**Background**
Plants that sort and load small metal parts need a compact six-axis industrial arm with a two-finger gripper. It picks bolts and pins that lie at any angle in a bin and sets them in trays or machines. The plants run the arms themselves, two shifts a day, and pay for their own repairs.

**Goals**
- Reach 605 mm from the shoulder hinge to the wrist centre.
- Carry 4 kg, tool included, with its centre of mass up to 80 mm in front of the tool flange and 50 mm to the side.
- Grip parts up to 12 mm across and 0.1 kg.
- Repeat a position within ±0.03 mm.
- Turn every axis at 250°/s or more, and the tool's own roll at 600°/s.
- Turn at least 150° each way at the waist.
- Renew whatever wears or runs down within an hour, with the arm bolted in place.

**Constraints**
- 1,200 arms a year, at a works cost of about €7,000 each without controller.
- Fixed part within 200 x 280 mm of table, cable plug excluded. Above it, at most 150 mm wide without the tool and its leads, to pass between camera posts.
- At most 36 kg with gripper and mounting parts.
- The table has four M8 threads on 144 x 90 mm. The waist axis stands 20 mm in front of the front pair, midway between them.
- Tool interface ISO 9409-1-31.5-4-M5.
- Existing controller: 200 V servo outputs, 24 V brake outputs, 5 V RS-485 encoder line, one 72-pole connector.
- Ten signal wires and four switched air lines must be available near the tool.
- Indoors, 0 to 40 °C, IP40.
- No axis may drop when power goes. If control fails at full speed and load, the structure must survive.
- The maker is a mid-sized machine builder with machining, sheet metal, welding, plastics and paint shops, and regular suppliers of castings, forgings, extrusions, plating, heat treatment, drives and electronics.

# The design

**What the reach costs in torque**

I split the reach into a 305 mm upper arm and a 300 mm forearm, with the flange 70 mm beyond the wrist centre. The worst holding case is the arm stretched level. The load pulls 4 x 9.81 x 0.755 = 30 N m at the shoulder. I estimate 12 kg of moving links centred 0.33 m out, which adds 39 N m. So J2 must hold 69 N m. The same sum gives about 28 N m at the elbow, 6.5 N m at the wrist's bend and forearm roll, and 2 N m at the tool's roll.

Repeatability picks the reducers. A planetary box with one arcminute of play moves the flange 675 x 0.00029 = 0.2 mm, far outside ±0.03 mm. I use strain wave units on all six axes.

The motors run at up to 6,000 rpm. On J2, a 400 W motor of 1.27 N m through 80 to 1 gives 102 N m, or 71 N m at 70 % efficiency. That is too bare against 69. A 24 to 36 tooth belt ahead of the reducer makes it 120 to 1 and 107 N m, and still allows 283°/s. The axes then stand like this:

- J1: 400 W, 80 to 1, rated 63 N m, peak 137, 420°/s. It carries no weight, only acceleration.
- J2: 400 W, 120 to 1, rated 82 N m against 69, peak 178, 283°/s.
- J3: 200 W, 114 to 1, rated 44 N m against 28, peak 96, 309°/s.
- J4: 80 to 1, rated 13 N m against 6.5, 425°/s.
- J5: 50 W, 104 to 1, rated 7.8 N m against 6.5, 327°/s.
- J6: 50 to 1, rated 3.5 N m against 2, 680°/s.

The hardest-worked belt is J2's. At peak it pulls 178 / 80 / 0.0286 / 0.7 = 111 N, and a 9 mm belt of 5 mm pitch is allowed 162 N.

**Getting the motors past the wires**

Sixteen leads and hoses have to climb through the waist, and eleven go on through the forearm's roll. A motor in line with the J2 reducer stops them. It is also too wide: 54.5 mm of reducer, 95 mm of motor and a 7 mm hub wall make 156.5 mm, over the 150 allowed. So the J2, J3 and J5 motors lie across their links beside the joint, and belts under the right-hand covers drive the reducers. The harness keeps to the left. The shoulder comes out 132 mm wide.

At the waist the motor stands upright, 75 mm behind the axis. The harness rises through the hollow reducer in an acetal tube of 22 mm bore, which keeps it off the fast shaft.

Frameless motors on every axis would do away with belts. Each one, though, needs its own sleeve, shaft, bearing, encoder and brake, and the cost aim speaks against six such sets. I use them only at J4 and J6. The elbow's nose is 83 mm across and the J4 reducer's flange takes 76 of it, so no motor fits beside the harness there. J6's motor sits inside the 77 mm wrist drum.

An arm hung on one side of the shoulder would be simpler to assemble. But J1's 137 N m peak crosses J2 as a tilting moment, and the reducer's bearing would take all of it. I put each inner link between two ears instead. The reducer is tied to the right ear. A ball bearing on a hollow journal supports the left side, and the harness passes through the journal. One ring of that bearing floats, because the reducer already locates the link.

**Links, covers and small pieces**

Base, shoulder, upper arm, elbow and forearm are sand castings in A356, treated to T6, with walls of 6 mm at the base down to 4 mm at the forearm. Milled from solid, the upper arm alone starts as a block of 124 x 126 x 421 mm, about 18 kg. Die casting can't draw steel cores out of the closed chambers. Iron is 2.7 times as heavy: with 3.6 kg of mass in hand, only about 2 kg of aluminium could change to it. At the upper arm's waist, J2's peak gives 178 N m over a section modulus of about 24 cm³, or 7 MPa. Stiffness and casting set the walls, not strength.

Six PC-ABS covers close the sides. The two on the shoulder are alike, one turned half round, so five moulds make six covers. Steel sleeves in their screw holes take the screw load.

Carriers, journals and rotor shafts are turned from C45. Plates and hatches are laser-cut steel. The J1 motor hangs on an aluminium plate and two aluminium posts, which carry its heat into the base at about 0.4 K/W. The tool flange is nickel-plated C45, cut with room for the nickel so that the ISO fits hold after plating. A 12.7 mm bed plate joins the arm's four M10 bolts to the table's pattern.

The gripper is bought and opens 14 mm. I take 25 N a finger: with friction of 0.15 the two hold 7.5 N, against 1 N of weight for a 0.1 kg part and 0.1 x 0.86 x 7.33² = 4.6 N of swing at J1's full speed. The fingers are 420 stainless steel with a V groove across the tip.

**When the control fails**

J1 has a soft steel pin, 12 mm thick, that a wedge on the shoulder meets about 1° past 170°. At peak torque it sees 137 / 0.0765 = 1.8 kN on a 24 mm lever, about 250 MPa, and stays straight. A full-speed crash with the arm stretched, going by J2's estimate below 65 x (420 / 283)² = 143 J, bends it. At 500 MPa the pin gives way under 500 x 12³ / 6 = 144 N m, so 143 J could fold it by 57°. Its 31 mm would then stand only 17 mm high, level with the wedge's underside, and the wedge could pass. A 16 mm pin folds less, but pushes back with 14 kN instead of 6. What the wedge and the J1 reducer's bearing can stand, and so the pin's size, has yet to be worked out.

J2, J3 and J5 have steel shoes that run in grooves and meet pads of soft aluminium. J2's 65 J crushes a pad by an estimated 4.2 mm, so the mean force is 65 / 0.0042 = 15 kN. At the 19 kN I expect at the end, the shoe's two 8 mm pins see 190 MPa in shear, and the upper arm about 40 MPa.

J6 turns more than once, so a fixed stop can't serve it. J4's harness carries 200 V, so that axis needs one, and 270° each way would leave no place for it. I limit J4 to 160° each way, which the brief allows. Both axes have software limits only. Between the J4 reducer's flange and the forearm there are 4 mm, and screw heads take 3 of them, so where J4's stop goes and what takes its crash have yet to be worked out.

**Building it and opening it**

The base is built first, with the harness fed up through the J1 reducer. Shoulder, upper arm, elbow, forearm and wrist follow, each threaded over the leads. Upper arm and elbow are set between their ears with their reducers in place, then the journal goes in from the left, then the pins, each set before its screws. The wrist gets its J5 reducer and journal once it stands in its fork. Clamps, ties and grommets hold the leads on both sides of each joint they cross. Two valves sit on a hatch in the upper arm's back and feed four ports under the forearm.

Belts are tensioned by sliding the motors in slots. The J2, J3 and J5 belts lie under covers. The J1 belt encircles the harness, so the motor comes out through the rear opening and the belt is slipped over the harness plugs. The encoder cells come out on their own hatch.

**Against the brief**

- Reach: met, 605 mm.
- Payload: met on rated holding torque at every axis. J2 is the closest, 69 of 82 N m.
- Gripping: met for 12 mm, with 14 mm of opening, and for 0.1 kg at J1's full speed, 5.6 of 7.5 N. The finger force for several axes swinging at once must still be set.
- Repeatability: to be tested.
- Speed: met. The slowest axis is J2 at 283°/s; the tool roll does 680°/s.
- Waist: met, ±170°.
- Footprint: met, 176 x 245 mm over the connector. Width: 132 mm now, or 139 mm with the wrist bent sideways; to be checked with J2's brake moved, since 139 + 8 = 147 mm comes close to the 150 allowed.
- Mass: met, 32.4 kg, with tool and bed plate estimated.
- Table, flange, controller and air: met, with four holes on 144 x 90 mm, the front pair 20 mm behind the axis, the ISO pattern, 56 of 72 poles and four ports.
- Wires: met without the gripper, missed with it, since it takes the socket that the ten wires end in. Unless the buyer lets the gripper use them, which I have still to ask, the forearm needs a second socket and its wires, and these need a way through the waist's grommet, whose 16 holes are all taken.
- IP40: to be tested. The widest cover seam narrows to 0.8 mm at the seat, under the 1 mm probe.
- Temperature: to be tested.
- Renewal in an hour: to be tested for belts, cells, housed motors, valves, fingers, J5's support bearing, J6's motor and brake and the reducers of J5 and J6. Missed for the harness, which is threaded link by link, and for the seals of J1 to J3, the support bearings of J2 and J3, the reducers of J1 to J4 and J4's motor and brake, which come out only with their links. Question for the buyer: may these take a longer, planned stop?
- No drop without power: missed at J2, J3 and J5 if a belt breaks, otherwise to be tested. All axes have brakes, and J2's must hold 69 / 120 = 0.58 N m. Those of J2, J3 and J5 act through belts, so a broken belt there lets its link fall. Each of the three needs its brake on the reducer's input, for J2 one that holds 69 / 80 = 0.86 N m, and a sensor there that closes it when the belt breaks. J2's pulley has 4 mm free under its cover, and J4's weaker brake is already 12 mm long, so this widens the arm by 8 mm or more, with 11 mm to spare. The three brakes, their sensors and their places have yet to be worked out.
- Crash: missed until J1's pin is sized for it and J4 has its stop; to be tested for J2, J3 and J5. Three things stay open: a crash also costs the support bearing, a new J2 or J3 pad means taking the link out of its fork, and a runaway J6 would twist the gripper's leads. The buyer must say whether the first two may take a longer repair; the leads need a plug that pulls free. Until J4 has its stop, a runaway there would twist the harness.
- Cost: not costed, so the €7,000 isn't shown; parts and hours must be added up before release. Castings, housed motors on four axes, one reducer size and pulley for J1 and J2, and the shared cover mould serve it.

Two more trade-offs remain. The motors, brakes, encoders and three smaller reducers are made to our drawings, so spares come only through us. The gripper's leads hang outside, which limits J6 to half a turn each way while it is fitted.

**Links that can still fall or overrun**

The model that follows still has its brakes on the motors, no stop at J4 and the J1 pin as first sized. The arm can't be released until all three are settled.

design.py (build123d, millimetres) builds the pieces and their assembly, and ends with product, the parts list, where each made piece names the folder of its shop programs. Its other words: bodies: what moves as one, the first standing still; joins: how the copies of a body hold; joints: a tree, each at 0 in the pose drawn; stops: copies that meet at the end of a range; couples: gears, screws, belts and cables; cables: drawn only; order: each copy with the way it comes from, and how far; show: about six seconds of the product at work; stands: false if it is held, hung or bolted down; mounted: what a wall, door or bench holds; yearly: how many are made in a year; spec: the ratings, loads, sizes and flows of such a product; drives: what moves each axis; tools: tool points with their payload; unit: two parts of one bought reducer or screw. Part 1 of 5:

FILE: design.py
"""Six-axis industrial arm, 605 mm reach, 4 kg, with a two-finger gripper.

Each link has z along its length and x along its hinge; the arm faces -y. Belts run on the +x side, the harness on the -x side.
"""
import math
from collections import namedtuple
from contextlib import contextmanager
from functools import cache
from types import SimpleNamespace as Sizes

from build123d import *


# ---------------------------------------------------------------- axes
J2_HEIGHT, ARM_LENGTH, FOREARM_LENGTH, WRIST_LENGTH = 345, 305, 300, 70
J4_OFFSET = 10
J1_SEAM, J4_SEAM, SEAM_GAP = 181.5, 164.5, 1
J5_AT = FOREARM_LENGTH - J4_SEAM
J3_POSE, J5_POSE = 120, 48

BED = 12.7  # the plate that the robot is bolted to
BASE = Pos(0, 0, BED)
ARM = BASE * Pos(0, 0, J2_HEIGHT)
ELBOW = ARM * Pos(0, 0, ARM_LENGTH) * Rot(J3_POSE, 0, 0)
FOREARM = ELBOW * Pos(0, J4_OFFSET, J4_SEAM)
WRIST = FOREARM * Pos(0, 0, J5_AT) * Rot(J5_POSE, 0, 0)
TOOL = WRIST * Pos(0, 0, WRIST_LENGTH)

# ---------------------------------------------------------------- shop standards
SIDES = (1, -1)
ON_AXIS = ((0, 0),)
UP = (Align.CENTER, Align.CENTER, Align.MIN)
DRAFT = 1.3
LEAN = math.tan(math.radians(DRAFT))
STOCK = 1.5  # left on cast faces that are machined
REACH = 100  # cutters and core prints end inside this distance from a link's middle
PLAY = 0.03  # off the diameter of a pilot
FLOAT = 0.1  # off the diameter of a journal, which lines itself up with its bearing before it is screwed down
TIGHT = 0.02  # of a dowel in its seat
RING_GRIP = 0.0006  # of its diameter, on a steel ring in aluminium: it is tight up to 70 degrees C, and the bearing has the wider clearance C4
WEAR = Sizes(wall=0.5, length=9.5, tight=0.06)  # the hard, ground sleeve that a lip seal runs on
SLIDING, END_FLOAT = 0.02, 0.5  # of a bearing ring that finds its own place, on the diameter and along the axis
SQUEEZE = 0.4  # on the diameter of a rubber part in a machined or moulded hole
LEAD_IN = 0.5
PILOT = 2.5  # depth of the recess that centres a link on a reducer's output
PITCH = {2: 0.4, 2.5: 0.45, 3: 0.5, 4: 0.7, 5: 0.8, 6: 1, 10: 1.5, 16: 1.5}  # M16 is a fine thread
CLEARANCE = {2: 2.4, 2.5: 2.9, 3: 3.4, 4: 4.5, 5: 5.5, 10: 11}
CAP_HEAD = {2: (3.8, 2, 1.5), 2.5: (4.5, 2.5, 2), 3: (5.5, 3, 2.5), 4: (7, 4, 3), 5: (8.5, 5, 4), 10: (16, 10, 8)}  # across, high, key
BUTTON_HEAD = {2.5: (4.7, 1.4, 1.5), 3: (5.7, 1.65, 2), 4: (7.6, 2.2, 2.5)}
SUNK_HEAD = {3: (6.72, 1.86, 2), 4: (8.96, 2.48, 2.5), 5: (11.2, 3.1, 3)}
SET_KEY = {3: 1.5}
CAPTIVE_WASHER = {(3, 10): (6, 0.5), (3, 12): (7, 0.5), (4, 12): (9, 0.8), (5, 14): (10, 1), (5, 16): (10, 1)}  # by screw: across, thick; on reducer outputs and motor slots
PULL_THREAD = {5: 3, 6: 4, 8: 5}  # in the end of a pin that service has to draw out, ISO 8735
DIAMOND = Sizes(land=0.2, flank=25)  # of a diamond pin's head: its two lands, in diameters, and its flanks, in degrees
# Diamond pins: the shank is tight in a link, and the head slides into a blind hole of the reducer's output. Each is caught both ways along its axis.
OUTPUT_PIN = Sizes(d=4, head=6, length=12, sunk=5, collar=())  # its head seats on the link
WRIST_PIN = Sizes(d=4, head=4, length=12, sunk=5, collar=())  # the wrist's hole is blind too
ZERO = Sizes(d=4, deep=2.5, hole=6)  # at an axis's zero a gauge of this size slips into two holes, or two notches, across its seam

# ---------------------------------------------------------------- bought units, all
# Reducers: z = 0 is the back of the flange, the output looks along +z. Sizes 25 and 20 are catalogue units, ordered with an O-ring groove
# and a dowel hole. The three smaller ones, all motors, brakes and encoders, their plugs and the seals are made to the robot maker's drawings.
UNIT_25 = Sizes(od=115, flange=9, pcd=102, screws=12, m=4, start=15, body=90, spigot=90, depth=27.5, top=17, output=21, out_from=2.3, out_d=76, out_pcd=57,
                out_angles=range(15, 360, 30), pins=(0,), pin=OUTPUT_PIN, out_m=4, out_depth=6, shaft=35, in_d=42, in_end=-33.5, in_pcd=35.5, bore=29, grams=(1428, 420, 200))
UNIT_20 = Sizes(od=95, flange=8, pcd=84, screws=12, m=3, start=15, body=74, spigot=74, depth=25.5, top=15, output=19, out_from=2.3, out_d=62, out_pcd=46,
                out_angles=[22.5 + 45 * k for k in range(8)], pins=(0,), pin=OUTPUT_PIN, out_m=4, out_depth=6, shaft=26, in_d=34, in_end=-31.5, in_pcd=27.5, bore=21, grams=(938, 276, 95))
UNIT_17 = Sizes(od=76, flange=7, pcd=69, screws=8, m=3, start=22.5, body=58, spigot=58, depth=24, top=16, output=20, out_from=2.3, out_d=52, out_pcd=38,
                out_angles=range(0, 360, 45), pins=(22.5,), pin=OUTPUT_PIN, out_m=3, out_depth=5, shaft=25, in_d=25, in_end=-34, in_pcd=0, bore=19, grams=(560, 200, 110))
FLAT_17 = Sizes(od=66, flange=6.5, pcd=60.5, screws=6, m=2.5, start=30, body=55, spigot=0, depth=0, top=12, output=20, out_from=7, out_d=45, out_pcd=39,
                out_angles=(-24, 0, 24, 156, 180, 204), pins=(138,), pin=WRIST_PIN, out_m=3, out_depth=7.5, shaft=16, in_d=8, in_end=-4.5, in_pcd=0, bore=0, grams=(215, 155, 13))
UNIT_11 = Sizes(od=42, flange=19, pcd=36, screws=4, m=2.5, start=45, body=30, spigot=25, depth=2, top=20.5, output=24, out_from=11, out_d=24, out_pcd=14,
                out_angles=range(0, 360, 60), pins=(), out_m=3, out_depth=6, shaft=5, in_d=5, in_end=-10, in_pcd=0, bore=0, grams=(165, 42, 4))  # crossed rollers on a circle of 27
INPUT_M, INPUT_THREAD = 3, 4.5
O_RING = Sizes(cord=1.5, depth=1.15, width=2.1, at=-4)  # in a groove of the reducer's spigot
LIP_SEAL = Sizes(width=7, case=1.5, lip=0.8, grip=0.2)
FLAT = 0.5  # depth of the two flats, square to each other, that the set screws of a rotor shaft bear on

# Shaft ends by diameter: a DIN 6885 key drives the pulley's hub, which a countersunk screw and a washer clamp on the shaft's shoulder.
SHAFT_END = {14: Sizes(key=5, long=12, edge=0.3, grams=2.14, sunk=3, hub=24, m=4, screw=12, washer=18, t=3),
             11: Sizes(key=4, long=10, edge=0.2, grams=1.15, sunk=2.5, hub=20, m=4, screw=12, washer=18, t=3),
             8: Sizes(key=2, long=6, edge=0.2, grams=0.17, sunk=1.2, hub=14, m=3, screw=8, washer=11, t=2.2)}
END_GAP, KEY_ROOM = 0.3, 0.3  # between washer and shaft, and over the key
J5_STUB = 8  # length of the J5 reducer's shaft end

# Servo motors of the short type for robot joints: z = 0 is the flange face, the shaft looks along +z. The square body holds the front bearing,
# a tooth-wound stack and the brake, which has the rear bearing in its bore; the encoder lies under the cap.
MOTOR_400 = Sizes(watts=400, torque=1.27, square=60, corner=38.5, body=68, stack=24, length=95, cap=44, pilot=50, pcd=70, m=5, shaft=14, reach=19, socket=21, grams=(1350, 350))
MOTOR_200 = Sizes(watts=200, torque=0.64, square=54, corner=34, body=59, stack=18, length=84, cap=40, pilot=44, pcd=60, m=4, shaft=11, reach=20, socket=19, grams=(950, 230))
MOTOR_50 = Sizes(watts=50, torque=0.16, square=40, corner=26.5, body=40, stack=12, length=55, cap=30, pilot=30, pcd=46, m=3, shaft=8, reach=17, socket=14.5, grams=(420, 26))
MOTOR_PILOT, MOTOR_THREAD, MOTOR_SHOULDER, MOTOR_FRONT, BRAKE_DISC = 2.5, 10, 5, 11, 6  # the last two: flange to stack, and disc to the body's back

# Plugs, angled and latched; no kind fits another's socket. The flat ones have one corner of the nose cut off.
MOTOR_PLUG = Sizes(d=10.5, length=10, nose=8.3, depth=5, key=3.4)
STATOR_PLUG = Sizes(nose=(7.4, 2.6), depth=3.3, body=(8.6, 3.8), length=9)
ENCODER_PLUG = Sizes(nose=(6.6, 2), depth=3.5, body=(8, 3.6), length=5.5)
BRAKE_PLUG = Sizes(nose=(3.6, 2.2), depth=3.5, body=(5, 3.6), length=5.5)
POWER_PLUG = Sizes(nose=(46, 11), depth=6, body=(48, 13), length=10, at=(0, -6))  # the harness ends in these two, on the back of the robot connector
SIGNAL_PLUG = Sizes(nose=(34, 7), depth=6, body=(36, 9), length=10, at=(-6, 8))
PLUG_GRIP = 0.04  # across a plug's nose, over its socket

# Frameless motors, encoders and brakes, by their distance behind the reducer's flange. Their sockets lie sunk in the drive's -x side,
# so that it slides into its bore without leads. The stators' coils are moulded in epoxy, and stand off all metal by AIR_GAP besides.
J4_DRIVE = Sizes(od=50, gap_d=35, gap=0.6, bore=26, stack=8, winding=4, ledge=48.4, poles=20, seat=-48, end=-62, hub=24, hub_flat=0.8, case=56, pilot=52,
                 encoder=6, brake=12, pcd=46, m=3, screw=20, sunk=3.5, set_at=-30.5, set_screw=4, lug=(19.6, 23.6), guide=18.15)
J6_DRIVE = Sizes(od=25, gap_d=13.5, gap=0.4, bore=6.5, stack=14, winding=3, ledge=24.2, poles=6, seat=-27, end=-38, hub=4.8, hub_flat=0.5, case=27, pilot=24.5,
                 encoder=6, brake=12, pcd=20, m=2, screw=20, sunk=2.2, set_at=-6.5, set_screw=3, lug=(6.9, 10.9), guide=0)
AIR_GAP, OVERHANG = 1.5, 1  # IEC 61800-5-1 for a 200 V drive; of a rotor over its stack
LUG = Sizes(width=9.4, high=4.6, behind=2, corner=1.5, room=0.3)  # moulded on a stator, it holds the socket and clocks the stator in its sleeve
SKIRT, CASE_WALL, CASE_SOCKET = 1.2, 1.2, 2.5  # of encoder and brake: the pilot's length, the end walls, the socket's distance from the front

Ball = namedtuple("Ball", "bore od width ball balls")
BEARING_60, BEARING_50, BEARING_40 = Ball(60, 78, 10, 4.5, 28), Ball(50, 65, 7, 3.75, 26), Ball(40, 52, 7, 3, 26)
BEARING_6805, BEARING_685 = Ball(25, 37, 7, 3.5, 15), Ball(5, 11, 5, 1.6, 8)

# Round-tooth belts of the low-backlash kind, 18 N a mm of width at pitch 5 and 9 N at pitch 3; the drives' peaks pull 85, 111, 80 and 32 N.
# The belt's middle (at) and the driven pulley's faces (start, end) are measured outward from the reducer's input end.
J1_BELT = Sizes(pitch=5, length=330, width=9, driven=36, driver=36, at=1.5)
J2_BELT = Sizes(pitch=5, length=375, width=9, driven=36, driver=24, at=10.3, start=-3.5, end=15.5)
J3_BELT = Sizes(pitch=5, length=410, width=9, driven=27, driver=19, at=10.3, start=-2, end=15.2)
J5_BELT = Sizes(pitch=3, length=213, width=6, driven=26, driver=25, at=-0.7)
TOOTH = {5: Sizes(line=0.57, back=1.74, high=1.94, radius=1.45, flange=2, cheek=0.8), 3: Sizes(line=0.38, back=1.18, high=1.15, radius=0.86, flange=1.4, cheek=0.5)}
FLANK, FLANK_PLAY, TIP_PLAY = 10, 0.01, 0.1  # a tooth's flank in degrees; a groove's play on each flank, and under the tooth
BELT_PLAY, BELT_TRAVEL = 0.3, 1  # beside the belt; of the motor in its slots, each way
PULLEY_WEB = 8


def ring(pcd, angles, centre=(0, 0)):
    """Spots on a bolt circle."""
    return [(centre[0] + pcd / 2 * math.cos(math.radians(a)), centre[1] + pcd / 2 * math.sin(math.radians(a))) for a in angles]


def spaced(count, start=0):
    return [start + k * 360 / count for k in range(count)]


def corners(u0, u1, v0, v1, r):
    """The four corner circles of a rounded rectangle."""
    return [(u0 + r, v0 + r, r), (u1 - r, v0 + r, r), (u1 - r, v1 - r, r), (u0 + r, v1 - r, r)]


def pitch_radius(belt, teeth):
    return teeth * belt.pitch / math.tau


def centres(belt):
    """The distance between the pulleys of an endless belt."""
    large, small = pitch_radius(belt, belt.driven), pitch_radius(belt, belt.driver)
    free = belt.length - math.pi * (large + small)
    return (free + math.sqrt(free ** 2 - 8 * (large - small) ** 2)) / 4


# ---------------------------------------------------------------- base
BASE_TOP, BASE_WALL = J1_SEAM - SEAM_GAP / 2, 6
COLUMN = ((57, 0), (57, 16), (58, 45), (61, 110), (63.5, 150), (66, BASE_TOP))  # radius, height
FOOT, FOOT_HEIGHT, FOOT_CORNER, FOOT_BLEND = 128, 16, 10, 3
BOLT_PITCH, BOLT_SEAT, BOLT_ROOM, SCALLOP_TOP = 106, 14, 15, 85  # room for a torque wrench with a head of 28
BOLTS = [(a * BOLT_PITCH / 2, b * BOLT_PITCH / 2) for a in SIDES for b in SIDES]
BED_PLATE = Sizes(half=88, front=-80, back=150, corner=40, spots=[(side * 72, y) for side in SIDES for y in (20, 110)])
FOOT_DOWELS = [(side * 58, -32) for side in SIDES]  # a diamond pin and a round pin
FOOT_PIN = Sizes(d=6, head=6, length=20, sunk=10, collar=(8, 2))  # the diamond pin's collar seats on the bed plate, in a recess of the foot
BOX_HALF, BOX_TOP, BOX_BACK, BOX_CORNER = 45, 165, 142, 8
BOX_FLOOR, BOX_MOUTH, BOX_FRONT, BOX_RIM = 7, 34, 66, 8
DECK = (139, 153)  # carries the J1 reducer
BAY_PLAY = 1  # round a reducer's flange, on the diameter
J1_OUTPUT = DECK[1] + UNIT_25.output
J1_MOTOR_AT, J1_MOTOR_FACE = (0, centres(J1_BELT)), 105
MOTOR_PLATE = Sizes(t=6.35, half=31, front=43, back=129, corner=5)  # plate and posts are aluminium, and lead the motor's heat into the casting
POST = Sizes(length=46.5, section=(15.875, 22.225), m=5, thread=11, seat=164, seat_width=11.14, places=[(side * 18, 117.5) for side in SIDES], holes=[(0, side * 6.5) for side in SIDES])
POST_SPOTS = [(x + u, y + v) for x, y in POST.places for u, v in POST.holes]
CEILING = J1_MOTOR_FACE + MOTOR_PLATE.t + POST.length
# The J1 stop is a soft steel pin. It bears the drive's peak torque unbent; a crash from full speed, up to 143 J, could fold it under the wedge, so its size is not settled.
J1_STOP = Sizes(at=(0, 76.5), pin=12, length=60, foot=136, seat=165, sleeve=15, sleeve_length=15, boss=12)
BOTTOM_PLATE = Sizes(d=119, t=3.42, recess=5.5, spots=ring(111, spaced(4, 45)))
# The bracket stands on the bottom plate and turns the harness clamp's screws toward the rear opening.
BRACKET = Sizes(t=3.42, radius=3.5, half=29, face=-28, toe=-2, top=47, clamp=38, spots=[(side * 18, -11) for side in SIDES])
REAR_PLATE = Sizes(t=4.76, margin=0.5, spots=[(side * 39.5, z) for side in SIDES for z in (18, 82, 146)])
CONNECTOR_HEIGHT = 30
CONNECTOR = Sizes(at=(0, CONNECTOR_HEIGHT), flange=(70, 38, 4), body=(54, 30), pins=(12, 6), out=18, tail=10, spots=[(a * 31, CONNECTOR_HEIGHT + b * 13) for a in SIDES for b in SIDES])
CELL_HEIGHT = 125
HOLDER = Sizes(at=(0, CELL_HEIGHT), size=(58, 33, 13), ear=3, cell=(14.3, 50.3), bay=14.6, pitch=15.6, spots=[(0, CELL_HEIGHT + side * 20.5) for side in SIDES])
CELL_HATCH = Sizes(t=3.42, half=34, window=(30, 25.5), spots=[(a * 20, CELL_HEIGHT + b * 29.5) for a in SIDES for b in SIDES])
AIR_INLET, EARTH_STUD = (-24, 56.5), (24, 57)
EARTH_LUG = Sizes(at=(-29.5, 16), edge=-25, top=22, back=116, face=128, m=4, thread=8.5)  # cast into the box, under the J1 motor's way out
BOARD = Sizes(at=(0, 81), size=(64, 36), t=1.6, corner=3, hole=3.2, standoff=10, shank=4.2, spots=[(a * 28, b * 14) for a in SIDES for b in SIDES])
BOARD_SOCKETS = {"J1": (-15, 11), "J2": (0, 11), "J3": (15, 11), "J4": (-15, 3), "J5": (0, 3), "J6": (15, 3), "bus": (-15, -12), "cell 1": (11, -12), "cell 2": (19, -12)}

# ---------------------------------------------------------------- links: z, half width to -x and +x, front, back, fullness of the section
SHOULDER_ROWS = ((178, 66, 66, -66, 66, 2), (200, 66, 66, -66, 66, 2.15), (235, 66, 66, -65, 65, 2.8), (275, 66, 66, -63, 63, 4), (310, 66, 66, -63, 63, 5),
                 (J2_HEIGHT, 66, 66, -63, 63, 5.5))
ARM_ROWS = ((0, 49, 49, -63, 63, 10), (25, 48, 48, -59, 59, 8), (50, 45, 45, -50, 50, 6), (75, 41, 41, -40, 41, 4.6), (95, 43, 43, -35, 42.5, 4.4),
            (115, 51, 51, -31, 48, 5.4), (135, 61, 61, -28.5, 56, 7), (160, 62, 62, -28.5, 58, 7.5), (205, 62, 62, -29, 57, 7), (250, 62, 62, -38, 54, 6),
            (280, 62, 62, -49, 53, 6), (ARM_LENGTH, 62, 62, -53, 53, 6))
ELBOW_ROWS = ((0, 47, 47, -53, 53, 10), (25, 45, 45, -48, 53, 8), (50, 41.5, 41.5, -38, 54, 5.5), (80, 38, 38, -32, 54, 4), (115, 38.5, 38.5, -31.5, 53, 3.5),
              (145, 40.5, 40.5, -31.5, 52, 3), (168, 41.5, 41.5, -31.5, 51.5, 2.8))
FOREARM_ROWS = ((-3, 41.5, 41.5, -41.5, 41.5, 2.8), (8, 41.5, 42, -41.5, 41.5, 3), (32, 38.5, 46.5, -42, 42, 4.4), (60, 38.5, 47.5, -42, 42, 5.5), (100, 38.5, 47.5, -42, 42, 6),
                (J5_AT, 38.5, 47.5, -42, 42, 6))
SHOULDER_WALL, ARM_WALL, ELBOW_WALL, FOREARM_WALL = 5.5, 5, 4.5, 4

# The gaps between the ears: y, height of the floor, corner radius.
SHOULDER_GAP = ((0, 270, 6), (35.5, 268.5, 6.5), (70, 233, 37))
ARM_GAP = ((-55, 83, 8), (-3.5, 199, 4), (0, 201, 4), (25, 200, 5), (70, 183.5, 14))
FOREARM_GAP = ((0, 93.5, 3), (24, 92.8, 3.3), (50, 68, 14))

NECK = Sizes(d=86, well=76, floor=181, drum=188, hole=45, window=66, ledge=71, step=1.3, bevel=1)
NUB = Sizes(root=60, tip=80, width=9, crest=194, top=218)
J1_TUBE = Sizes(d=25.4, bore=22, flange=50, t=2, length=76)
J4_TUBE = Sizes(d=18, bore=16, flange=32, t=1.5, length=102)  # its far end runs in the back wall of the brake
GROMMET = Sizes(length=8, lip=2, t=1.5, grip=0.5)  # split; it holds each lead in a hole of its own, at the turning end of a tube
TUBE_PLAY, TUBE_GRIP = 0.05, 0.08  # so that a link lies on its reducer, and not on the tube; on the diameter of the tube's flange

# The forked joints, by x: the ears' inner faces, pocket floors and cover seats, and the sides of the link between them
# fork: the gap as it is milled all over the link's sweep, by half width, lower end and corner radius. lanes: pockets beside the left motor window, by floor and
# outline; the harness leaves the link there, outside the room that the motor needs to come out.
J2 = Sizes(z=J2_HEIGHT, unit=UNIT_25, bearing=BEARING_60, belt=J2_BELT, motor=MOTOR_400, motor_at=(0, J2_HEIGHT - centres(J2_BELT)), motor_face=38, motor_seat=(37.3, 31.5),
           radius=63, face=44.5, floor=49.5, seat=57, side=42, fork=(44.2, 271, 8.2), hole=65, pocket={1: 45, -1: 42.5}, channel={1: 32, -1: 29}, channel_floor={1: 49.5, -1: 52.5},
           lanes=[(48, corners(-38.5, 38.5, 228, 277, 6.5)), (42.5, corners(-38.5, 38.5, 228, 259, 6.5))], pcd=78, cup=96, cup_hole=62, journal=84, journal_pcd=75, journal_bore=52,
           stop=Sizes(radius=50.5, angle=42, span=50, width=14.3, depth=10, pad=Sizes(width=12, t=9.53, length=18), pin=(8, 24), pins=(-8, 8), m=5, screw=16, pcd=99, screws=(-20, 20)),
           swing=(-120, 120), clamp=(0, 296), anchor=21.5, cover_from=196, cover_screws=[(0, 396), (44, 318), (-44, 318), (41.5, 255), (-41.5, 255)])
J3_MOTOR_Y = 21
J3 = Sizes(z=ARM_LENGTH, unit=UNIT_20, bearing=BEARING_50, belt=J3_BELT, motor=MOTOR_200, motor_face=34, motor_seat=(31.3, 30.3),
           motor_at=(J3_MOTOR_Y, ARM_LENGTH - math.sqrt(centres(J3_BELT) ** 2 - J3_MOTOR_Y ** 2)),
           radius=53, face=41.5, floor=46.5, seat=52, side=39, fork=(41.2, 202, 8.2), hole=55, pocket={1: 39, -1: 36.5}, channel={1: 27, -1: 28}, channel_floor={1: 46.5, -1: 46.5},
           lanes=[(45, corners(-22, 10, 155, 203, 6.5)), (45, corners(-18, 10, 129.5, 170, 6.5)), (40.5, corners(-18, 10, 129.5, 160, 6.5))],
           pcd=66, cup=80, cup_hole=50, journal=72, journal_pcd=64, journal_bore=43,
           stop=Sizes(radius=43.5, angle=25, span=32, width=11.14, depth=7.5, pad=Sizes(width=9, t=6.35, length=11), pin=(6, 20), pins=(0,), m=4, screw=12, pcd=87, screws=(-10.5, 10.5)),
           swing=(-125, 155), clamp=(11, 228), anchor=18, cover_from=125, cover_screws=[(-42.5, 310), (22, 342), (43, 253), (-26, 237), (47, 200), (-21, 150)])
# A stop is a steel shoe on the left ear that runs in a groove of the link; its span and the places of its pins and screws are in degrees. Just beyond the range it meets
# a pad of soft aluminium in the groove's end. A pad bears the drive's peak torque and the load's weight unharmed. A crash from full speed with 4 kg crushes it, and it is renewed:
# J2, 65 J: by 4.2 mm, at 12 to 19 kN. J3, 19 J: by 2.6 mm, at 6 to 9.6 kN. J5, 2 J: by 1.1 mm, at 1.8 kN. The links stay clear of each other that far.
STOP = Sizes(beyond=0.5, room=0.5, pad_play=0.05, pad_corner=0.5, head_room=0.5)  # degrees past the range; round the shoe; round a pad
BULKHEAD, MOTOR_WALL, CARRIER_FLANGE, JOURNAL_FLANGE = 7, 5, 8, 3
EAR_M, EAR_SCREWS, EAR_DOWELS, EAR_DOWEL = 5, (0, 45, 90, 135, 180, 270), (225, 315), (5, 10)
JOURNAL_M, JOURNAL_SCREWS = 4, spaced(4, 45)
DISC, SMALL_DISC, DISC_NECK, DISC_WIDTH = 52, 42, 12, 4  # the side cutters that face ears and motor seats from behind
STRAP = Sizes(t=1.21, width=10, span=32, height=8.5, foot=10, pitch=45.5, radius=1.21)  # harness clamp
LINER = Sizes(t=2, side=1, width=14, stack=6, pitch=3.7)  # sponge in a clamp: leads lie two deep, 5.5 to 6.5 high, in its gap of 4.5
TIE = Sizes(width=3.6, t=1, foot=0.8, eye=6.4, ahead=6)  # cable tie with a screw eye
HUB_TIE, EAR_TIE, WRIST_TIE = Sizes(loop=(26, 6), lift=6), Sizes(loop=(9.4, 2.5), lift=2.5), Sizes(loop=(5.6, 5.6), lift=2.5)  # each drawn tight round its leads
TAG = Sizes(t=0.8, barrel=3.6, start=1.4, length=6)  # earth tag, under a screw of its own on bare metal
EARTH_SPOTS = {"shoulder": (14, 269.5), "forearm": (-15, 97), "wrist": (13.3, -3)}  # on the left side; the hubs have theirs on the reducer's wall
TIE_SPOTS = {"forearm": (0, 93.5), "wrist": (-12.8, 2)}
# The valves are screwed to a hatch in the upper arm's back, and come out with it on their tubes.
VALVE_HATCH = Sizes(t=3.42, floor=35, pad=29, half=24.5, z=(64.5, 123.5), window=(16.5, 67.5, 120.5), corner=4.4, spots=[(side * 20.5, z) for side in SIDES for z in (74, 112)])
VALVE = Sizes(x=(-14, 14), y=(VALVE_HATCH.floor - 28, VALVE_HATCH.floor), z=(70, 118), spots=[(0, 79), (0, 109)], thread=9, plug=(7, 110),
              ports=[(-7, 110), (-7, 76), (-7, 86), (7, 76), (7, 86)])
HATCH = Sizes(at=(0, 216), d=20, barb=21, flange=25, floor=64.7, t=1.2, wall=1.5, notch=5)  # belt inspection plug in the shoulder covers, with a notch to pry it out
PEEP = Sizes(at=(0, 37), seat=52, top=49.4, d=8, end=24)  # one more such plug, on the elbow, closes a hole that shows grease in the J3 bay

J4_OUTPUT = 15.5  # in the forearm
J4_SEAT = J4_SEAM + J4_OUTPUT - UNIT_17.output  # in the elbow
J4_FLANGE, J4_SLEEVE, J4_BOSS = 4, 62, 140
ELBOW_HATCH = Sizes(t=1.21, floor=-29, pad=-24.5, half=20, z=(57, 121), window=(16, 66, 112), corner=6.5, spots=[(0, 61.5), (0, 116.5)])  # under the elbow, over the J4 plugs
FLOOR = Sizes(t=6, hole=29, skirt=6.5, window=44.5, ledge=47.5, step=1.5)  # of the forearm
J5 = Sizes(z=J5_AT, unit=FLAT_17, bearing=BEARING_40, belt=J5_BELT, motor=MOTOR_50, motor_at=(0, J5_AT - centres(J5_BELT)), motor_face=24,
           face=24.5, floor=29.5, seat={1: 36.5, -1: 31}, side=23, fork=(24.5, 94, 5.7), hole=52.5, pocket={1: 33.5, -1: 32.5}, channel={1: 29, -1: 29}, channel_floor={1: 29.5, -1: 29.5},
           journal=64, journal_pcd=58, journal_bore=35, journal_flange=2.5, journal_m=2.5, jacks=(0, 180), zero=(0, -36.5),
           stop=Sizes(radius=32, angle=270, span=14, width=6.38, depth=4, pad=Sizes(width=5, t=3.42, length=6), m=2.5, screws=(-15, 15)), swing=(-120, 120),
           cover_from=26, cover_screws=[(-14, 169), (35, 100), (-35, 100), (31, 36), (-31, 36)])
J5_FOOT = Sizes(width=22, reach=35.3, corner=2.3)  # the J5 stop stands on a foot, which fills a notch of this reach in the left ear and is screwed to the journal
J5_OUTPUT = J5.floor + FLAT_17.flange - FLAT_17.output
USER_SOCKET = Sizes(at=(12, 57), m=16, seat=40.5, pad=31, flange=20, high=3.5, nose=12, out=11, tail=11)
USER_PLUG = Sizes(d=18, high=30, axis=20.5, arm=26, arm_d=15)
AIR_PORT = Sizes(m=10, pitch=1, flats=12, hexagon=5, high=8, thread=16.5, tail=19.5, collet=8, tube=4, grip=12.5, seat=40.5, seat_d=14.5, boss=28.5,
                 spots=[(-10.5, 29), (-19.5, 44), (7, 29), (16, 44)])  # under the forearm
AIR_PLUG = Sizes(d=6, high=5)  # in each port that is not in use
COVER = Sizes(wall=2, gap=0.3, end_gap=0.8, land=0.5, floor=1.5, room=0.7)  # the seam at the lower end has room for the gate's vestige, and the rim ends in a land
LIMITER = Sizes(outer=1.5, bore=0.3, tight=0.04)  # a steel sleeve in each screw hole of a cover takes the screw's load; over the thread's diameter

WRIST_RADIUS, WRIST_FACE, WRIST_EDGE = 38.5, 29, 1.5
WRIST_ROOM, WRIST_BOTTOM, WRIST_SCREW_SEAT = 28.5, -28, -12.5
WRIST_WINDOW = corners(-6, 6, -18, 4, 3.5)  # over the J6 plugs, which a hand reaches through the journal
J6_FLANGE, J6_SLEEVE = 3, 28
J6_SEAT = WRIST_FACE + J6_FLANGE
NOSE = Sizes(d=46, tip=44, step=52, end=64, screw_seat=54.2)
NOSE_PIN = Sizes(d=2.5, length=8, sunk=5, at=(0, -22.3))  # clocks the nose, on the side of the J6 zero notch
GREASE_SCREW = Sizes(m=2, length=4, at=(0, 52.6), seat=21.8)  # on the nose; the hole that it shuts leads to the J6 output bearing
FLANGE = Sizes(d=40, neck=30, bore=20, bore_depth=9, pcd=31.5, m=5, thread=8, pin=5, pin_depth=7, screws=spaced(4, 45), pin_at=(90,))  # ISO 9409-1-31.5-4-M5
NICKEL = Sizes(um=5, spigot=0.03, bore=0.02, recess=0.03)  # the flange is cut so much under and over size; plated, it has 39.98 (h8), 20.01 and 5.01 (H7), and 24.02

# ---------------------------------------------------------------- tool
ADAPTER = Sizes(plate=6, pilot=4, neck=22, spigot=16, length=17, screw_at=32.5, pin=3, pin_length=22, pin_at=25)  # the cross pin lies in a slot of the gripper
GRIPPER = Sizes(width=32, depth=28, start=20, end=100, rail=90, holes=[(a * 12, z) for a in SIDES for z in (36, 60)], slot=(30, 12, 5), neck=8, rack=3, stroke=6.5,
                seams=(28, 75), seam=0.8)
JAW = Sizes(gap=0.5, length=8, tab=5, end=115, screws=(105.5, 112))
FINGER = Sizes(start=102, pad=4, knee=118, waist=(6, 128), tip=188, tip_t=3.5, width=10, inside=2)
CHANNEL = Sizes(width=8.1, deep=1.5, corner=2.3)  # in each finger's root; it straddles the jaw, which is 7.9 wide
VEE = Sizes(at=182, deep=1.6, angle=120)  # across each fingertip, it lines up a round part
LEAD = Sizes(d=12, start=38, end=95, ties=(48, 85), tie=(3.6, 1.1))


# ================================================================ shapes and features
def at(side, height, spot=(0, 0)):
    """A place whose z looks out of one side, such as "-X"; spot lies on the two other axes."""
    k, origin, normal = "XYZ".index(side[1]), list(spot), [0, 0, 0]
    origin.insert(k, height)
    normal[k] = int(side[0] + "1")
    return Plane(origin, x_dir=(1, 0, 0) if k else (0, 1, 0), z_dir=normal).location


def tangents(circles):
    """The direction from each circle's centre to the tangent that leads on to the next circle."""
    return [math.atan2(b[1] - a[1], b[0] - a[0]) - math.acos((a[2] - b[2]) / math.dist(a[:2], b[:2])) for a, b in zip(circles, [*circles[1:], circles[0]])]


def hull(circles):
    """The face stretched round circles (u, v, radius), which are listed anticlockwise."""
    def rim(circle, way):
        return Vector(circle[0] + circle[2] * math.cos(way), circle[1] + circle[2] * math.sin(way))

    if len(circles) == 1:
        return Face(Wire.make_circle(circles[0][2], Plane((*circles[0][:2], 0))))
    ways, edges = tangents(circles), []
    for circle, after, start, end in zip(circles, [*circles[1:], circles[0]], [ways[-1], *ways], ways):
        edges.append(Edge.make_three_point_arc(rim(circle, start), rim(circle, start + (end - start) % math.tau / 2), rim(circle, end)))
        edges.append(Edge.make_line(rim(circle, end), rim(after, end)))
    return Face(Wire(edges))


def arc_slot(centre, radius, start, sweep, width):
    angles = (start, start + sweep / 2, start + sweep)
    outer, inner = ring(2 * radius + width, angles, centre), ring(2 * radius - width, angles, centre)
    first, _, last = ring(2 * radius, angles, centre)
    return Face(Wire([Edge.make_three_point_arc(*points) for points in (
        outer, (outer[2], *ring(width, [start + sweep + 90], last), inner[2]), inner[::-1], (inner[0], *ring(width, [start - 90], first), outer[0]))]))


def prism(axis, face, start, end):
    plane, way = {"X": (Plane.YZ, Vector(1, 0, 0)), "Y": (Plane.XZ, Vector(0, 1, 0)), "Z": (Plane.XY, Vector(0, 0, 1))}[axis]
    return Solid.extrude(Pos(way * start) * (plane * face), way * (end - start))


def rod(axis, d, start, end, spot=(0, 0)):
    return prism(axis, hull([(*spot, d / 2)]), start, end)


def spun(axis, profile, spot=(0, 0)):
    """A solid of revolution through (radius, height) points."""
    return at("+" + axis, 0, spot) * Solid.revolve(Face(Wire.make_polygon([(r, 0, h) for r, h in profile])), 360, Axis.Z)


def block(x, y, z):
    return Solid.make_box(x[1] - x[0], y[1] - y[0], z[1] - z[0], Plane((x[0], y[0], z[0])))


def drafted(pull, across, z, way=1):
    """A block that narrows both ways from the parting plane; with way -1 it widens, as a cutter."""
    def outline(height):
        lean = way * LEAN * abs(height)
        points = [(across[0] + lean, z[0] + lean), (across[1] - lean, z[0] + lean), (across[1] - lean, z[1] - lean), (across[0] + lean, z[1] - lean)]
        return Wire.make_polygon([(height, u, v) if pull == "X" else (u, height, v) for u, v in points])

    return Solid.make_loft([outline(height) for height in (-REACH, 0, REACH)], ruled=True)


def gap(rows, half, wall=0):
    """The drafted, U-shaped gap between two ears; with a wall, the same further down and out."""
    rows = [(-y, z, r) for y, z, r in rows[:0:-1]] + list(rows) if rows[0][0] == 0 else rows
    slopes = [abs((b[1] - a[1]) / (b[0] - a[0])) for a, b in zip(rows, rows[1:])]
    outlines = []
    for (y, z, r), before, after in zip(rows, [slopes[0], *slopes], [*slopes, slopes[-1]]):
        slope, wide = math.atan(max(before, after)), half + LEAN * abs(y) + 2 * wall
        shift = math.copysign(wall * math.tan(slope / 2), y) if y else 0
        outlines.append(Pos(0, y - shift, 0) * (Plane.XZ * hull(corners(-wide, wide, z - wall, 5 * REACH, r)).outer_wire()))
    return Solid.make_loft(outlines, ruled=True)


def section(z, left, right, front, back, fullness, over, pull):
    """A link's outline at z, drafted from the parting plane; over is how far it lies out on a round end."""
    middle = 0 if pull == "Y" else (front + back) / 2
    wide, deep, lean = (1 - over ** fullness) ** (1 / fullness), math.sqrt(1 - over ** 2), LEAN * min(fullness - 2, 1)
    points = []
    for k in range(32):
        turn = k * math.pi / 16
        turn += 0.15 * (1 - 2 / fullness) * math.sin(4 * turn)
        u, v, low, high = -wide * math.sin(turn), deep * math.cos(turn), 0.2, 1.5
        for _ in range(30):
            t = (low + high) / 2
            taper = lean * (math.hypot(t * u * right, 2) - 2) / (back - middle) if pull == "X" else 0
            low, high = (t, high) if abs(t * u) ** fullness + (math.hypot(t * v, over) + taper) ** fullness < 1 else (low, t)
        x, y = t * u * (right if u > 0 else left), t * v * (back - middle if v > 0 else middle - front)
        if pull == "Y":
            x -= lean * (math.hypot(y, 2) - 2) * t * u
        points.append(Vector(x, middle + y, z))
    return Wire([Edge.make_spline(points, periodic=True, parameters=list(range(33)))])


def even(rows, step=13):
    """Rows at even steps, on curves that pass through the given ones without overshooting."""
    gaps = [math.hypot(b[0] - a[0], max(abs(v - u) for u, v in zip(a[1:5], b[1:5]))) for a, b in zip(rows, rows[1:])]
    rates = [[(v - u) / h for u, v in zip(a, b)] for a, b, h in zip(rows, rows[1:], gaps)]
    level = [1] + [0] * 5
    slopes = [level, *([2 * p * q / (p + q) if p * q > 0 else 0 for p, q in zip(a, b)] for a, b in zip(rates, rates[1:])), level]
    out, count = [], round(sum(gaps) / step)
    for i in range(count + 1):
        s, k = i * sum(gaps) / count, 0
        while k < len(gaps) - 1 and s > gaps[k]:
            s, k = s - gaps[k], k + 1
        t, h = s / gaps[k], gaps[k]
        out.append([(1 + 2 * t) * (1 - t) ** 2 * a + t * (1 - t) ** 2 * h * p + t * t * (3 - 2 * t) * b + t * t * (t - 1) * h * q
                    for a, b, p, q in zip(rows[k], rows[k + 1], slopes[k], slopes[k + 1])])
    return out


@cache
def skin(rows, wheels=(), wall=0, pull="Y"):
    """A link's outside, or with a wall its inside; wheels names the ends (-1, 1) that are closed round a hinge."""
    rows = even(rows)
    near = [(rows[max(k - 1, 0)], rows[min(k + 1, len(rows) - 1)]) for k in range(len(rows))]
    walls = [[wall * math.hypot(1, (b[i] - a[i]) / (b[0] - a[0])) for i in (1, 2, 3, 4)] for a, b in near]
    rows = [(r[0], r[1] - w[0], r[2] - w[1], r[3] + w[2], r[4] - w[3], r[5], 0) for r, w in zip(rows, walls)]
    for way in wheels:
        end = rows[-1 if way > 0 else 0]
        rim = [(end[0] + way * (end[4] - end[3]) / 2 * over, *end[1:6], over) for over in (math.sin(math.radians(a)) for a in range(12, 85, 12))]
        rows = rows + rim if way > 0 else rim[::-1] + rows
    return Solid.make_loft([section(*row, pull) for row in rows])


# A machined feature, cut along an axis from top to floor at each of the spots. Its size is a diameter or a thread,
# for "face" and "pocket" the circles of a hull, for "ring" two diameters, for "groove" radius, start, sweep and width.
Cut = namedtuple("Cut", "name kind axis top floor size spots fine", defaults=[ON_AXIS, None])


def pitch_of(cut):
    return cut.fine or PITCH[cut.size]


def cutters(cut):
    """The solids that a feature takes away."""
    _, kind, axis, top, floor, size, spots, _ = cut
    way = 1 if top > floor else -1
    if kind in ("face", "pocket", "back pocket"):
        return [prism(axis, Pos(*spot) * hull(size), top, floor) for spot in spots]
    if kind in ("groove", "back groove"):
        return [prism(axis, arc_slot(spot, *size), top, floor) for spot in spots]
    if kind == "ring":
        profile = [(size[0] / 2, top), (size[1] / 2, top), (size[1] / 2, floor), (size[0] / 2, floor)]
    elif kind == "bore":
        profile = [(0, top), (size / 2 + LEAD_IN, top), (size / 2, top - way * LEAD_IN), (size / 2, floor), (0, floor)]
    elif kind == "bevel":
        profile = [(size / 2 - abs(top - floor), top), (size / 2 + 1, top), (size / 2 + 1, floor), (size / 2, floor)]
    elif kind == "ream":
        drilled, bottom = round(size - 0.2, 1) / 2, floor - way * 0.6
        profile = [(0, top), (size / 2 + 0.3, top), (size / 2, top - way * 0.3), (size / 2, floor), (drilled, floor), (drilled, bottom), (0, bottom)]
    elif kind == "tap":
        core, bottom = (size - pitch_of(cut)) / 2, floor - way * 2 * pitch_of(cut)
        profile = [(0, top), (size / 2, top), (size / 2, floor), (core, floor), (core, bottom), (0, bottom)]
    elif kind == "sink":
        profile = [(0, top), (size / 2, top), (size / 2, floor), (0, floor - way * size / 2)]
    else:
        profile = [(0, top), (size / 2, top), (size / 2, floor), (0, floor)]
    return [spun(axis, profile, spot) for spot in spots]


def machine(cuts):
    """Takes features out of the part that is being built."""
    add([solid for cut in cuts for solid in cutters(cut)], mode=Mode.SUBTRACT)


def tapped(m, spots, top, floor):
    """The threads of a bought part, along z."""
    return [{"male": False, "d": m, "pitch": PITCH[m], "from": [*spot, top], "to": [*spot, floor]} for spot in spots]


def male(m, length, fine=None):
    return [{"male": True, "d": m, "pitch": fine or PITCH[m], "from": [0, 0, 0], "to": [0, 0, -length]}]


# A turned piece: its outside and its bore as z, diameter, z, diameter ... z, and the chamfer on its edges.
Turned = namedtuple("Turned", "outer inner edge", defaults=[0.3])


def contour(steps, edge, outward):
    """The (radius, z) points along one side of a turned piece, with its outside corners chamfered."""
    heights, radii, points = steps[::2], [d / 2 for d in steps[1::2]], []
    for k, r in enumerate(radii):
        for z, way, other in ((heights[k], 1, k - 1), (heights[k + 1], -1, k + 1)):
            step = (r - radii[other]) * outward if 0 <= other < len(radii) else math.inf
            size = min(edge, step / 2) if r and step > 0 else 0
            if 0 < step < 0.15:  # too low for a shoulder: all of it is a lead-in
                points.append((r, z + way * 5 * step))
            else:
                points += [(r - outward * size, z), (r, z + way * size)][::way] if size else [(r, z)]
    return points


def turn(piece):
    """Adds a turned body to the part that is being built."""
    with BuildSketch(Plane.XZ) as half:
        Polygon(*contour(piece.outer, piece.edge, 1), *contour(piece.inner, piece.edge, -1)[::-1], align=None)
    revolve(half.sketch, Axis.Z)


# ================================================================ castings
# Each has a blank (the pattern's shape, with stock), rooms and ports (its cores; ports run out into the prints) and cuts.
def flange_spots(unit, centre=(0, 0)):
    return ring(unit.pcd, spaced(unit.screws, unit.start), centre)


def output_spots(unit, centre=(0, 0)):
    return ring(unit.out_pcd, unit.out_angles, centre)


def pin_spots(unit):
    return ring(unit.out_pcd, unit.pins)


def stop_pins(joint):
    """Where a stop's pins go through the left ear."""
    return ring(2 * joint.stop.radius, [joint.stop.angle + angle for angle in joint.stop.pins], (0, joint.z))


def stop_screws(joint):
    return ring(joint.stop.pcd, [joint.stop.angle + angle for angle in joint.stop.screws], (0, joint.z))


def stop_screw_seat(joint):
    return joint.seat - CAP_HEAD[joint.stop.m][1] - 0.2


def zero_spot(joint, centre):
    """Where the gauge pin goes through an ear into the link, between the ends of the stop's groove."""
    return ring(2 * joint.stop.radius, [joint.stop.angle + 180 - sum(joint.swing) / 2], centre)


def zero_notch(start, end, inner, outer, spots=ON_AXIS, toward=180):
    """Half of the notch across a seam, by default on the -x side."""
    return Cut("zero notch", "pocket", "Z", start, end, [(*ring(2 * r + ZERO.d, [toward])[0], ZERO.d / 2) for r in (outer, inner)], spots)


def ring_seat(bearing):
    return round(bearing.od * (1 - RING_GRIP), 2)


def under_sleeve(d):
    """The diameter that carries the wear sleeve for a lip seal."""
    return d - 2 * WEAR.wall + WEAR.tight


def motor_spots(motor, centre=(0, 0)):
    return ring(motor.pcd, spaced(4, 45), centre)


def slot(d):
    """A slot along v that lets a motor move to tighten its belt."""
    return [(0, -BELT_TRAVEL, d / 2), (0, BELT_TRAVEL, d / 2)]


def round_motor(joint, wide, high, corner):
    y, z = joint.motor_at
    return corners(y - wide, y + wide, z - high - BELT_TRAVEL, z + high + BELT_TRAVEL, corner)


def motor_cuts(joint, seat, wall, corner):
    """The window that a motor enters by, and the slots that it is screwed in."""
    motor, half = joint.motor, joint.motor.square / 2 + 1.5
    return [Cut("motor window", "pocket", "X", -seat, -joint.floor + 8, round_motor(joint, half, half, corner)),
            Cut("motor pilot", "pocket", "X", wall, joint.motor_face - 2, slot(motor.pilot + 0.1), [joint.motor_at]),
            Cut("motor slots", "pocket", "X", wall, joint.motor_face - 1, slot(CLEARANCE[motor.m] + 0.1), motor_spots(motor, joint.motor_at))]


def cover_cuts(joint, side, seat, m, depth):
    """The seat of a side cover, with its threads and the pocket under it."""
    channel = [(0, joint.z, joint.channel[side]), (*joint.motor_at, joint.channel[side])]
    return [Cut("cover seat", "face", "X", side * (seat + 10), side * seat, corners(-REACH, REACH, joint.cover_from, joint.z + REACH, 1)),
            Cut("hinge pocket", "round", "X", side * seat, side * joint.floor, 2 * joint.pocket[side], [(0, joint.z)]),
            Cut("channel", "pocket", "X", side * seat, side * joint.channel_floor[side], channel),
            Cut("cover screws", "tap", "X", side * seat, side * (seat - depth), m, joint.cover_screws)]


def strap_spots(joint):
    return [(joint.clamp[0] + side * STRAP.pitch / 2, joint.clamp[1]) for side in SIDES]


def cast_gap(rows, joint):
    """The gap between two ears as it is cast, with more stock on their faces where these are milled."""
    _, bottom, corner = joint.fork
    pads = [drafted("Y", sorted((side * (joint.face - 2 * STOCK), side * REACH)), (bottom + corner, 6 * REACH)) for side in SIDES]
    return gap(rows, joint.face - STOCK) - pads


def gap_cuts(joint):
    """The gap between two ears, milled from the front and from the back."""
    half, bottom, corner = joint.fork
    return [Cut("gap between the ears", "pocket", "Y", side * REACH, -side * 0.5, corners(-half, half, bottom, joint.z + 75, corner)) for side in SIDES]


def fork_cuts(joint):
    """Two ears: the reducer's carrier is screwed to the right one, the support journal to the left one."""
    centre, motor, inside, wall = (0, joint.z), joint.motor, joint.face - 2, joint.motor_face + MOTOR_WALL
    cuts, stop = gap_cuts(joint), joint.stop
    for side in SIDES:
        behind = side * (joint.face - DISC_WIDTH)
        cuts += cover_cuts(joint, side, joint.seat, 3, 7.5)
        cuts += [Cut("ear bore", "bore", "X", side * joint.floor, side * inside, joint.hole, [centre]),
                 Cut("inner face", "back", "X", side * joint.face, behind, joint.hole - DISC_NECK - 1 + DISC, [centre]),
                 Cut("inner face, rim", "back groove", "X", side * joint.face, behind, (joint.radius + DISC_NECK / 2 + 1, 0, 180, DISC), [centre])]
    heads = motor.pcd / 2 * math.sqrt(0.5) + 6
    return cuts + [
        Cut("motor screw pocket", "pocket", "X", joint.seat, wall, round_motor(joint, heads, heads, 6.5)),
        *motor_cuts(joint, joint.seat, wall, 10.5),
        Cut("motor seat", "back pocket", "X", joint.motor_face, joint.motor_face - DISC_WIDTH, round_motor(joint, *joint.motor_seat, SMALL_DISC / 2)),
        Cut("carrier screws", "drill", "X", joint.floor, inside, CLEARANCE[EAR_M], ring(joint.pcd, EAR_SCREWS, centre)),
        Cut("carrier dowels", "ream", "X", joint.floor, inside, EAR_DOWEL[0] + SLIDING, ring(joint.pcd, EAR_DOWELS, centre)),
        Cut("journal screws", "tap", "X", -joint.floor, -inside, JOURNAL_M, ring(joint.journal_pcd, JOURNAL_SCREWS, centre)),
        *(Cut("harness lane", "pocket", "X", -joint.seat, -floor, outline) for floor, outline in joint.lanes),
        Cut("stop pins", "ream", "X", -joint.seat, -inside, stop.pin[0] + SLIDING, stop_pins(joint)),
        Cut("stop screw heads", "flat", "X", -joint.seat, -stop_screw_seat(joint), CAP_HEAD[stop.m][0] + STOP.head_room, stop_screws(joint)),
        Cut("stop screws", "drill", "X", -stop_screw_seat(joint), -inside, CLEARANCE[stop.m], stop_screws(joint)),
        Cut("zero hole", "ream", "X", -joint.seat, -inside, ZERO.d, zero_spot(joint, centre)),
        Cut("harness clamp", "tap", "X", -joint.channel_floor[-1], -joint.face + 3, 3, strap_spots(joint))]

def fork_ports(joint):
    """One core through both ears, and one through both sides at the motor."""
    left, right, hole, floor = joint.pocket[-1] - 2, joint.pocket[1] - 2, joint.hole / 2 - 2, joint.floor + STOCK
    motor, wall = joint.motor, joint.motor_face + MOTOR_WALL + STOCK
    wide, narrow = motor.square / 2 - 2, motor.pilot / 2 - 2
    return [spun("X", [(0, -REACH), (left, -REACH), (left, -floor), (hole, -floor), (hole, floor), (right, floor), (right, REACH), (0, REACH)], (0, joint.z)),
            spun("X", [(0, -REACH), (wide, -REACH), (wide, 0), (narrow, 0), (narrow, wall), (wide, wall), (wide, REACH), (0, REACH)], joint.motor_at)]


def cover_stock(joint, side, seat):
    """What is taken off a link's skin where a cover will sit."""
    return drafted("Y", sorted((side * (seat + 2 * STOCK), side * 2 * REACH)), (joint.cover_from + 2 * STOCK, 6 * REACH), -1)


def output_x(joint):
    return joint.face + joint.unit.in_end - joint.unit.output


def pad_angle(stop):
    """From the centre of a groove's round end to the face of its pad."""
    return math.degrees((stop.pad.length - stop.width / 2) / stop.radius)


def stop_angles(joint):
    """The centres of the groove's two round ends, about the link's hinge."""
    stop = joint.stop
    beyond = STOP.beyond + stop.span / 2 + pad_angle(stop)
    return stop.angle - joint.swing[1] - beyond, stop.angle - joint.swing[0] + beyond


def stop_groove(joint):
    first, last = stop_angles(joint)
    return Cut("stop groove", "groove", "X", -joint.side, joint.stop.depth - joint.side, (joint.stop.radius, first, last - first, joint.stop.width))


def barrel_cuts(joint):
    """The hub between two ears: the reducer lies in it from the right, the support bearing from the left."""
    unit, bearing, output = joint.unit, joint.bearing, output_x(joint)
    return [*(Cut("side", "face", "X", side * (joint.side + 24), side * joint.side, [(0, 0, 80)]) for side in SIDES),
            Cut("reducer bay", "bore", "X", joint.side, output + PILOT, unit.od + BAY_PLAY),
            Cut("output pilot", "bore", "X", output + PILOT, output, unit.out_d),
            Cut("bearing seat", "bore", "X", -joint.side, bearing.width - joint.side, ring_seat(bearing)),
            Cut("screw seat", "round", "X", bearing.width - joint.side, output - BULKHEAD, bearing.od - bearing.ball - 1),
            Cut("output screws", "drill", "X", output - BULKHEAD, output + 1, CLEARANCE[unit.out_m], output_spots(unit)),
            Cut("output pin", "ream", "X", output - BULKHEAD, output + 1, OUTPUT_PIN.d - TIGHT, pin_spots(unit)),
            Cut("tie and earth screws", "tap", "X", output - BULKHEAD, output - BULKHEAD + 5, 3, [(0, side * joint.anchor) for side in SIDES]),
            Cut("zero hole", "ream", "X", -joint.side, ZERO.hole - joint.side, ZERO.d, zero_spot(joint, (0, 0))), stop_groove(joint)]


def barrel_cores(joint, trunk):
    """The rooms (harness chamber, its way out, the link's trunk) and the port through a hub."""
    unit, bearing, output = joint.unit, joint.bearing, output_x(joint)
    bay, eye, mouth, chamber = unit.od / 2 - 1, unit.bore / 2 + 3, bearing.od / 2 - bearing.ball - 1, joint.radius - 5.5
    floor, back, wall, end = output + PILOT + STOCK, output - BULKHEAD - STOCK, joint.stop.depth + 3 - joint.side, joint.side + 2 * STOCK
    boss = max(bearing.width + 3 - joint.side, wall)
    port = spun("X", [(0, -REACH), (mouth - 4, -REACH), (mouth, -end), (mouth, back), (eye, back), (eye, floor), (bay, floor), (bay, end), (bay - 4, REACH), (0, REACH)])
    rooms = [spun("X", [(0, back), (chamber - 2, back), (chamber, back - 2), (chamber, wall + 2), (chamber - 2, wall), (bearing.od / 2 + 7, wall), (bearing.od / 2 + 4, boss), (0, boss)]),
             prism("Z", hull(corners(wall, back, -22, 28, 3)), chamber - 15, joint.radius + 12),
             trunk.cut(rod("X", 2 * joint.radius + 1, -REACH, REACH))]
    return rooms, [port]


def casting(blank, cores, cuts):
    rooms, ports = cores
    with BuildPart() as link:
        add(blank)
        for core in rooms + ports:
            add(core, mode=Mode.SUBTRACT)
        machine([cut for cut in cuts if cut.kind == "face"])
        machine([cut for cut in cuts if cut.kind != "face"])
    return link.part


def base_blank():
    half, rise = FOOT / 2, LEAN * FOOT / 2
    with BuildPart() as base:
        with BuildSketch(Plane.XZ):
            with BuildLine():
                flank = Spline(COLUMN[1:])
                Polyline(flank @ 1, (COLUMN[-1][0], BASE_TOP + 5), (0, BASE_TOP + 5), (0, -5), (COLUMN[0][0], -5), flank @ 0)
            make_face()
        revolve(axis=Axis.Z)
        with BuildSketch(Plane.XY.offset(-5)) as plan:
            Polygon((half, -half), (half, half), (0, half + rise), (-half, half), (-half, -half), (0, -half - rise), align=None)
            fillet([v for v in plan.vertices() if abs(v.X) > 1], FOOT_CORNER)
        add(extrude(amount=2 * FOOT_HEIGHT, mode=Mode.PRIVATE) & drafted("X", (-FOOT, FOOT), (-FOOT, FOOT_HEIGHT + rise)))
        with BuildSketch(Plane.XZ) as box:
            Polygon((-BOX_HALF, -5), (BOX_HALF, -5), (BOX_HALF, BOX_TOP), (0, BOX_TOP + LEAN * BOX_HALF), (-BOX_HALF, BOX_TOP), align=None)
            fillet([v for v in box.vertices() if abs(v.X) > 1 and v.Y > 0], BOX_CORNER)
        extrude(amount=-BOX_BACK - 5)
        for side in SIDES:  # room for the rear bolts
            add(spun("Z", [(0, FOOT_HEIGHT + 1), (BOLT_ROOM, FOOT_HEIGHT + 1.5), (BOLT_ROOM, SCALLOP_TOP), (0, SCALLOP_TOP + BOLT_ROOM)],
                     (side * BOLT_PITCH / 2, BOLT_PITCH / 2)), mode=Mode.SUBTRACT)
        add(drafted("X", (-FOOT, BOX_BACK + 2 * STOCK), (-2 * STOCK - 0.5, BASE_TOP + 2 * STOCK + 0.5)), mode=Mode.INTERSECT)
        fillet(base.edges().filter_by(GeomType.BSPLINE).filter_by_position(Axis.Z, FOOT_HEIGHT, FOOT_HEIGHT + 2).sort_by(SortBy.LENGTH)[-2:], FOOT_BLEND)
    return base.part


def base_cores():
    inside = [(r - BASE_WALL, z) for r, z in COLUMN[1:4]]
    eye, bay, roof = UNIT_25.spigot / 2 - 2, UNIT_25.od / 2 - 1, CEILING - STOCK
    column = spun("Z", [(0, -40), (inside[0][0], -40), *inside, (inside[-1][0] + 1, DECK[0] - 6), (inside[-1][0] - 4, DECK[0]), (eye, DECK[0]),
                        (eye, DECK[1] + STOCK), (bay, DECK[1] + STOCK), (bay, BASE_TOP + 40), (0, BASE_TOP + 40)])
    mouth = prism("Y", hull(corners(-BOX_MOUTH, BOX_MOUTH, BOX_FLOOR, roof, 6)), BOX_FRONT, BOX_BACK + 40)
    rooms = [prism("Y", hull(corners(-BOX_MOUTH, BOX_MOUTH, BOX_FLOOR, DECK[0] - 1, 6)), 20, BOX_FRONT + 4),
             prism("Y", hull(corners(BASE_WALL - BOX_HALF, BOX_HALF - BASE_WALL, BOX_FLOOR, roof, 6)), BOX_FRONT + 2, BOX_BACK - BOX_RIM)]
    boss = prism("Z", hull([(0, BOX_FRONT, J1_STOP.boss), (*J1_STOP.at, J1_STOP.boss)]), J1_STOP.foot - 5, BOX_TOP)  # for the stop pin
    lug = block((-BOX_HALF, EARTH_LUG.edge), (EARTH_LUG.back, EARTH_LUG.face + STOCK), (0, EARTH_LUG.top))
    return [room.cut(boss, lug) for room in rooms], [column.cut(boss), mouth.cut(boss, lug)]


BASE_CUTS = [
    Cut("foot", "face", "Z", -5, 0, corners(-REACH, REACH, -REACH, BOX_BACK + 30, 1)),
    Cut("plate recess", "bore", "Z", 0, BOTTOM_PLATE.recess, BOTTOM_PLATE.d + 1),
    Cut("plate screws", "tap", "Z", BOTTOM_PLATE.recess, BOTTOM_PLATE.recess + 5.5, 3, BOTTOM_PLATE.spots),
    Cut("bolt holes", "drill", "Z", 0, FOOT_HEIGHT + 1, CLEARANCE[10], BOLTS),
    Cut("collar recess", "flat", "Z", 0, FOOT_PIN.collar[1] + 0.5, FOOT_PIN.collar[0] + 0.5, FOOT_DOWELS[:1]),
    Cut("locating holes", "ream", "Z", 0, FOOT_HEIGHT + 1, FOOT_PIN.head + SLIDING, FOOT_DOWELS),
    Cut("top", "face", "Z", BASE_TOP + 5, BASE_TOP, corners(-REACH, REACH, -REACH, REACH, 1)),
    Cut("reducer bay", "bore", "Z", BASE_TOP, DECK[1], UNIT_25.od + BAY_PLAY),
    Cut("reducer pilot", "bore", "Z", DECK[1], DECK[0] - 1, UNIT_25.spigot),
    Cut("reducer screws", "tap", "Z", DECK[1], DECK[1] - 8, UNIT_25.m, flange_spots(UNIT_25)),
    Cut("stop pin seat", "flat", "Z", BOX_TOP + 2, J1_STOP.seat, J1_STOP.sleeve, [J1_STOP.at]),
    Cut("stop pin", "ream", "Z", J1_STOP.seat, J1_STOP.foot, J1_STOP.pin - TIGHT, [J1_STOP.at]),
    zero_notch(BASE_TOP, BASE_TOP - ZERO.deep, COLUMN[-1][0] - 5, COLUMN[-1][0] + 1),
    Cut("post screw seats", "pocket", "Z", BOX_TOP + 2, POST.seat, [(u, v + math.copysign(BELT_TRAVEL, v), POST.seat_width / 2) for u, v in POST.holes], POST.places),
    Cut("post slots", "pocket", "Z", POST.seat, CEILING - 2, slot(CLEARANCE[POST.m] + 0.1), POST_SPOTS),
    Cut("back", "face", "Y", BOX_BACK + 5, BOX_BACK, corners(-REACH, REACH, -30, BASE_TOP + 20, 1)),
    Cut("post seat", "pocket", "Y", BOX_BACK, POST.places[0][1] - POST.section[1] / 2 - 2, corners(1 - BOX_MOUTH, BOX_MOUTH - 1, CEILING - 14, CEILING, 6.5)),
    Cut("plate screws", "tap", "Y", BOX_BACK, BOX_BACK - BOX_RIM - 1, 4, REAR_PLATE.spots),
    Cut("earth lug", "pocket", "Y", EARTH_LUG.face + 2 * STOCK, EARTH_LUG.face, corners(-4.2, 9, -4.5, 11, 3.3), [EARTH_LUG.at]),
    Cut("earth screw", "tap", "Y", EARTH_LUG.face, EARTH_LUG.face - EARTH_LUG.thread, EARTH_LUG.m, [EARTH_LUG.at]),
    *(Cut("bolt seat", "pocket", "X", side * (FOOT / 2 + 1), side * (BOLT_PITCH / 2 - 8.5), corners(y0, y1, BOLT_SEAT, BOLT_SEAT + 12, 3.3))  # cut from the side, under the column
      for side in SIDES for y0, y1 in ((-FOOT / 2 - 5, 11.5 - BOLT_PITCH / 2), (BOLT_PITCH / 2 - 11.5, BOLT_PITCH / 2 + 11.5)))]


def make_base():
    return casting(base_blank(), base_cores(), BASE_CUTS)


DRUM, LANE_FLOOR = J1_SEAM + SEAM_GAP / 2, J2.lanes[0][0]
NECK_END = J1_OUTPUT - PILOT
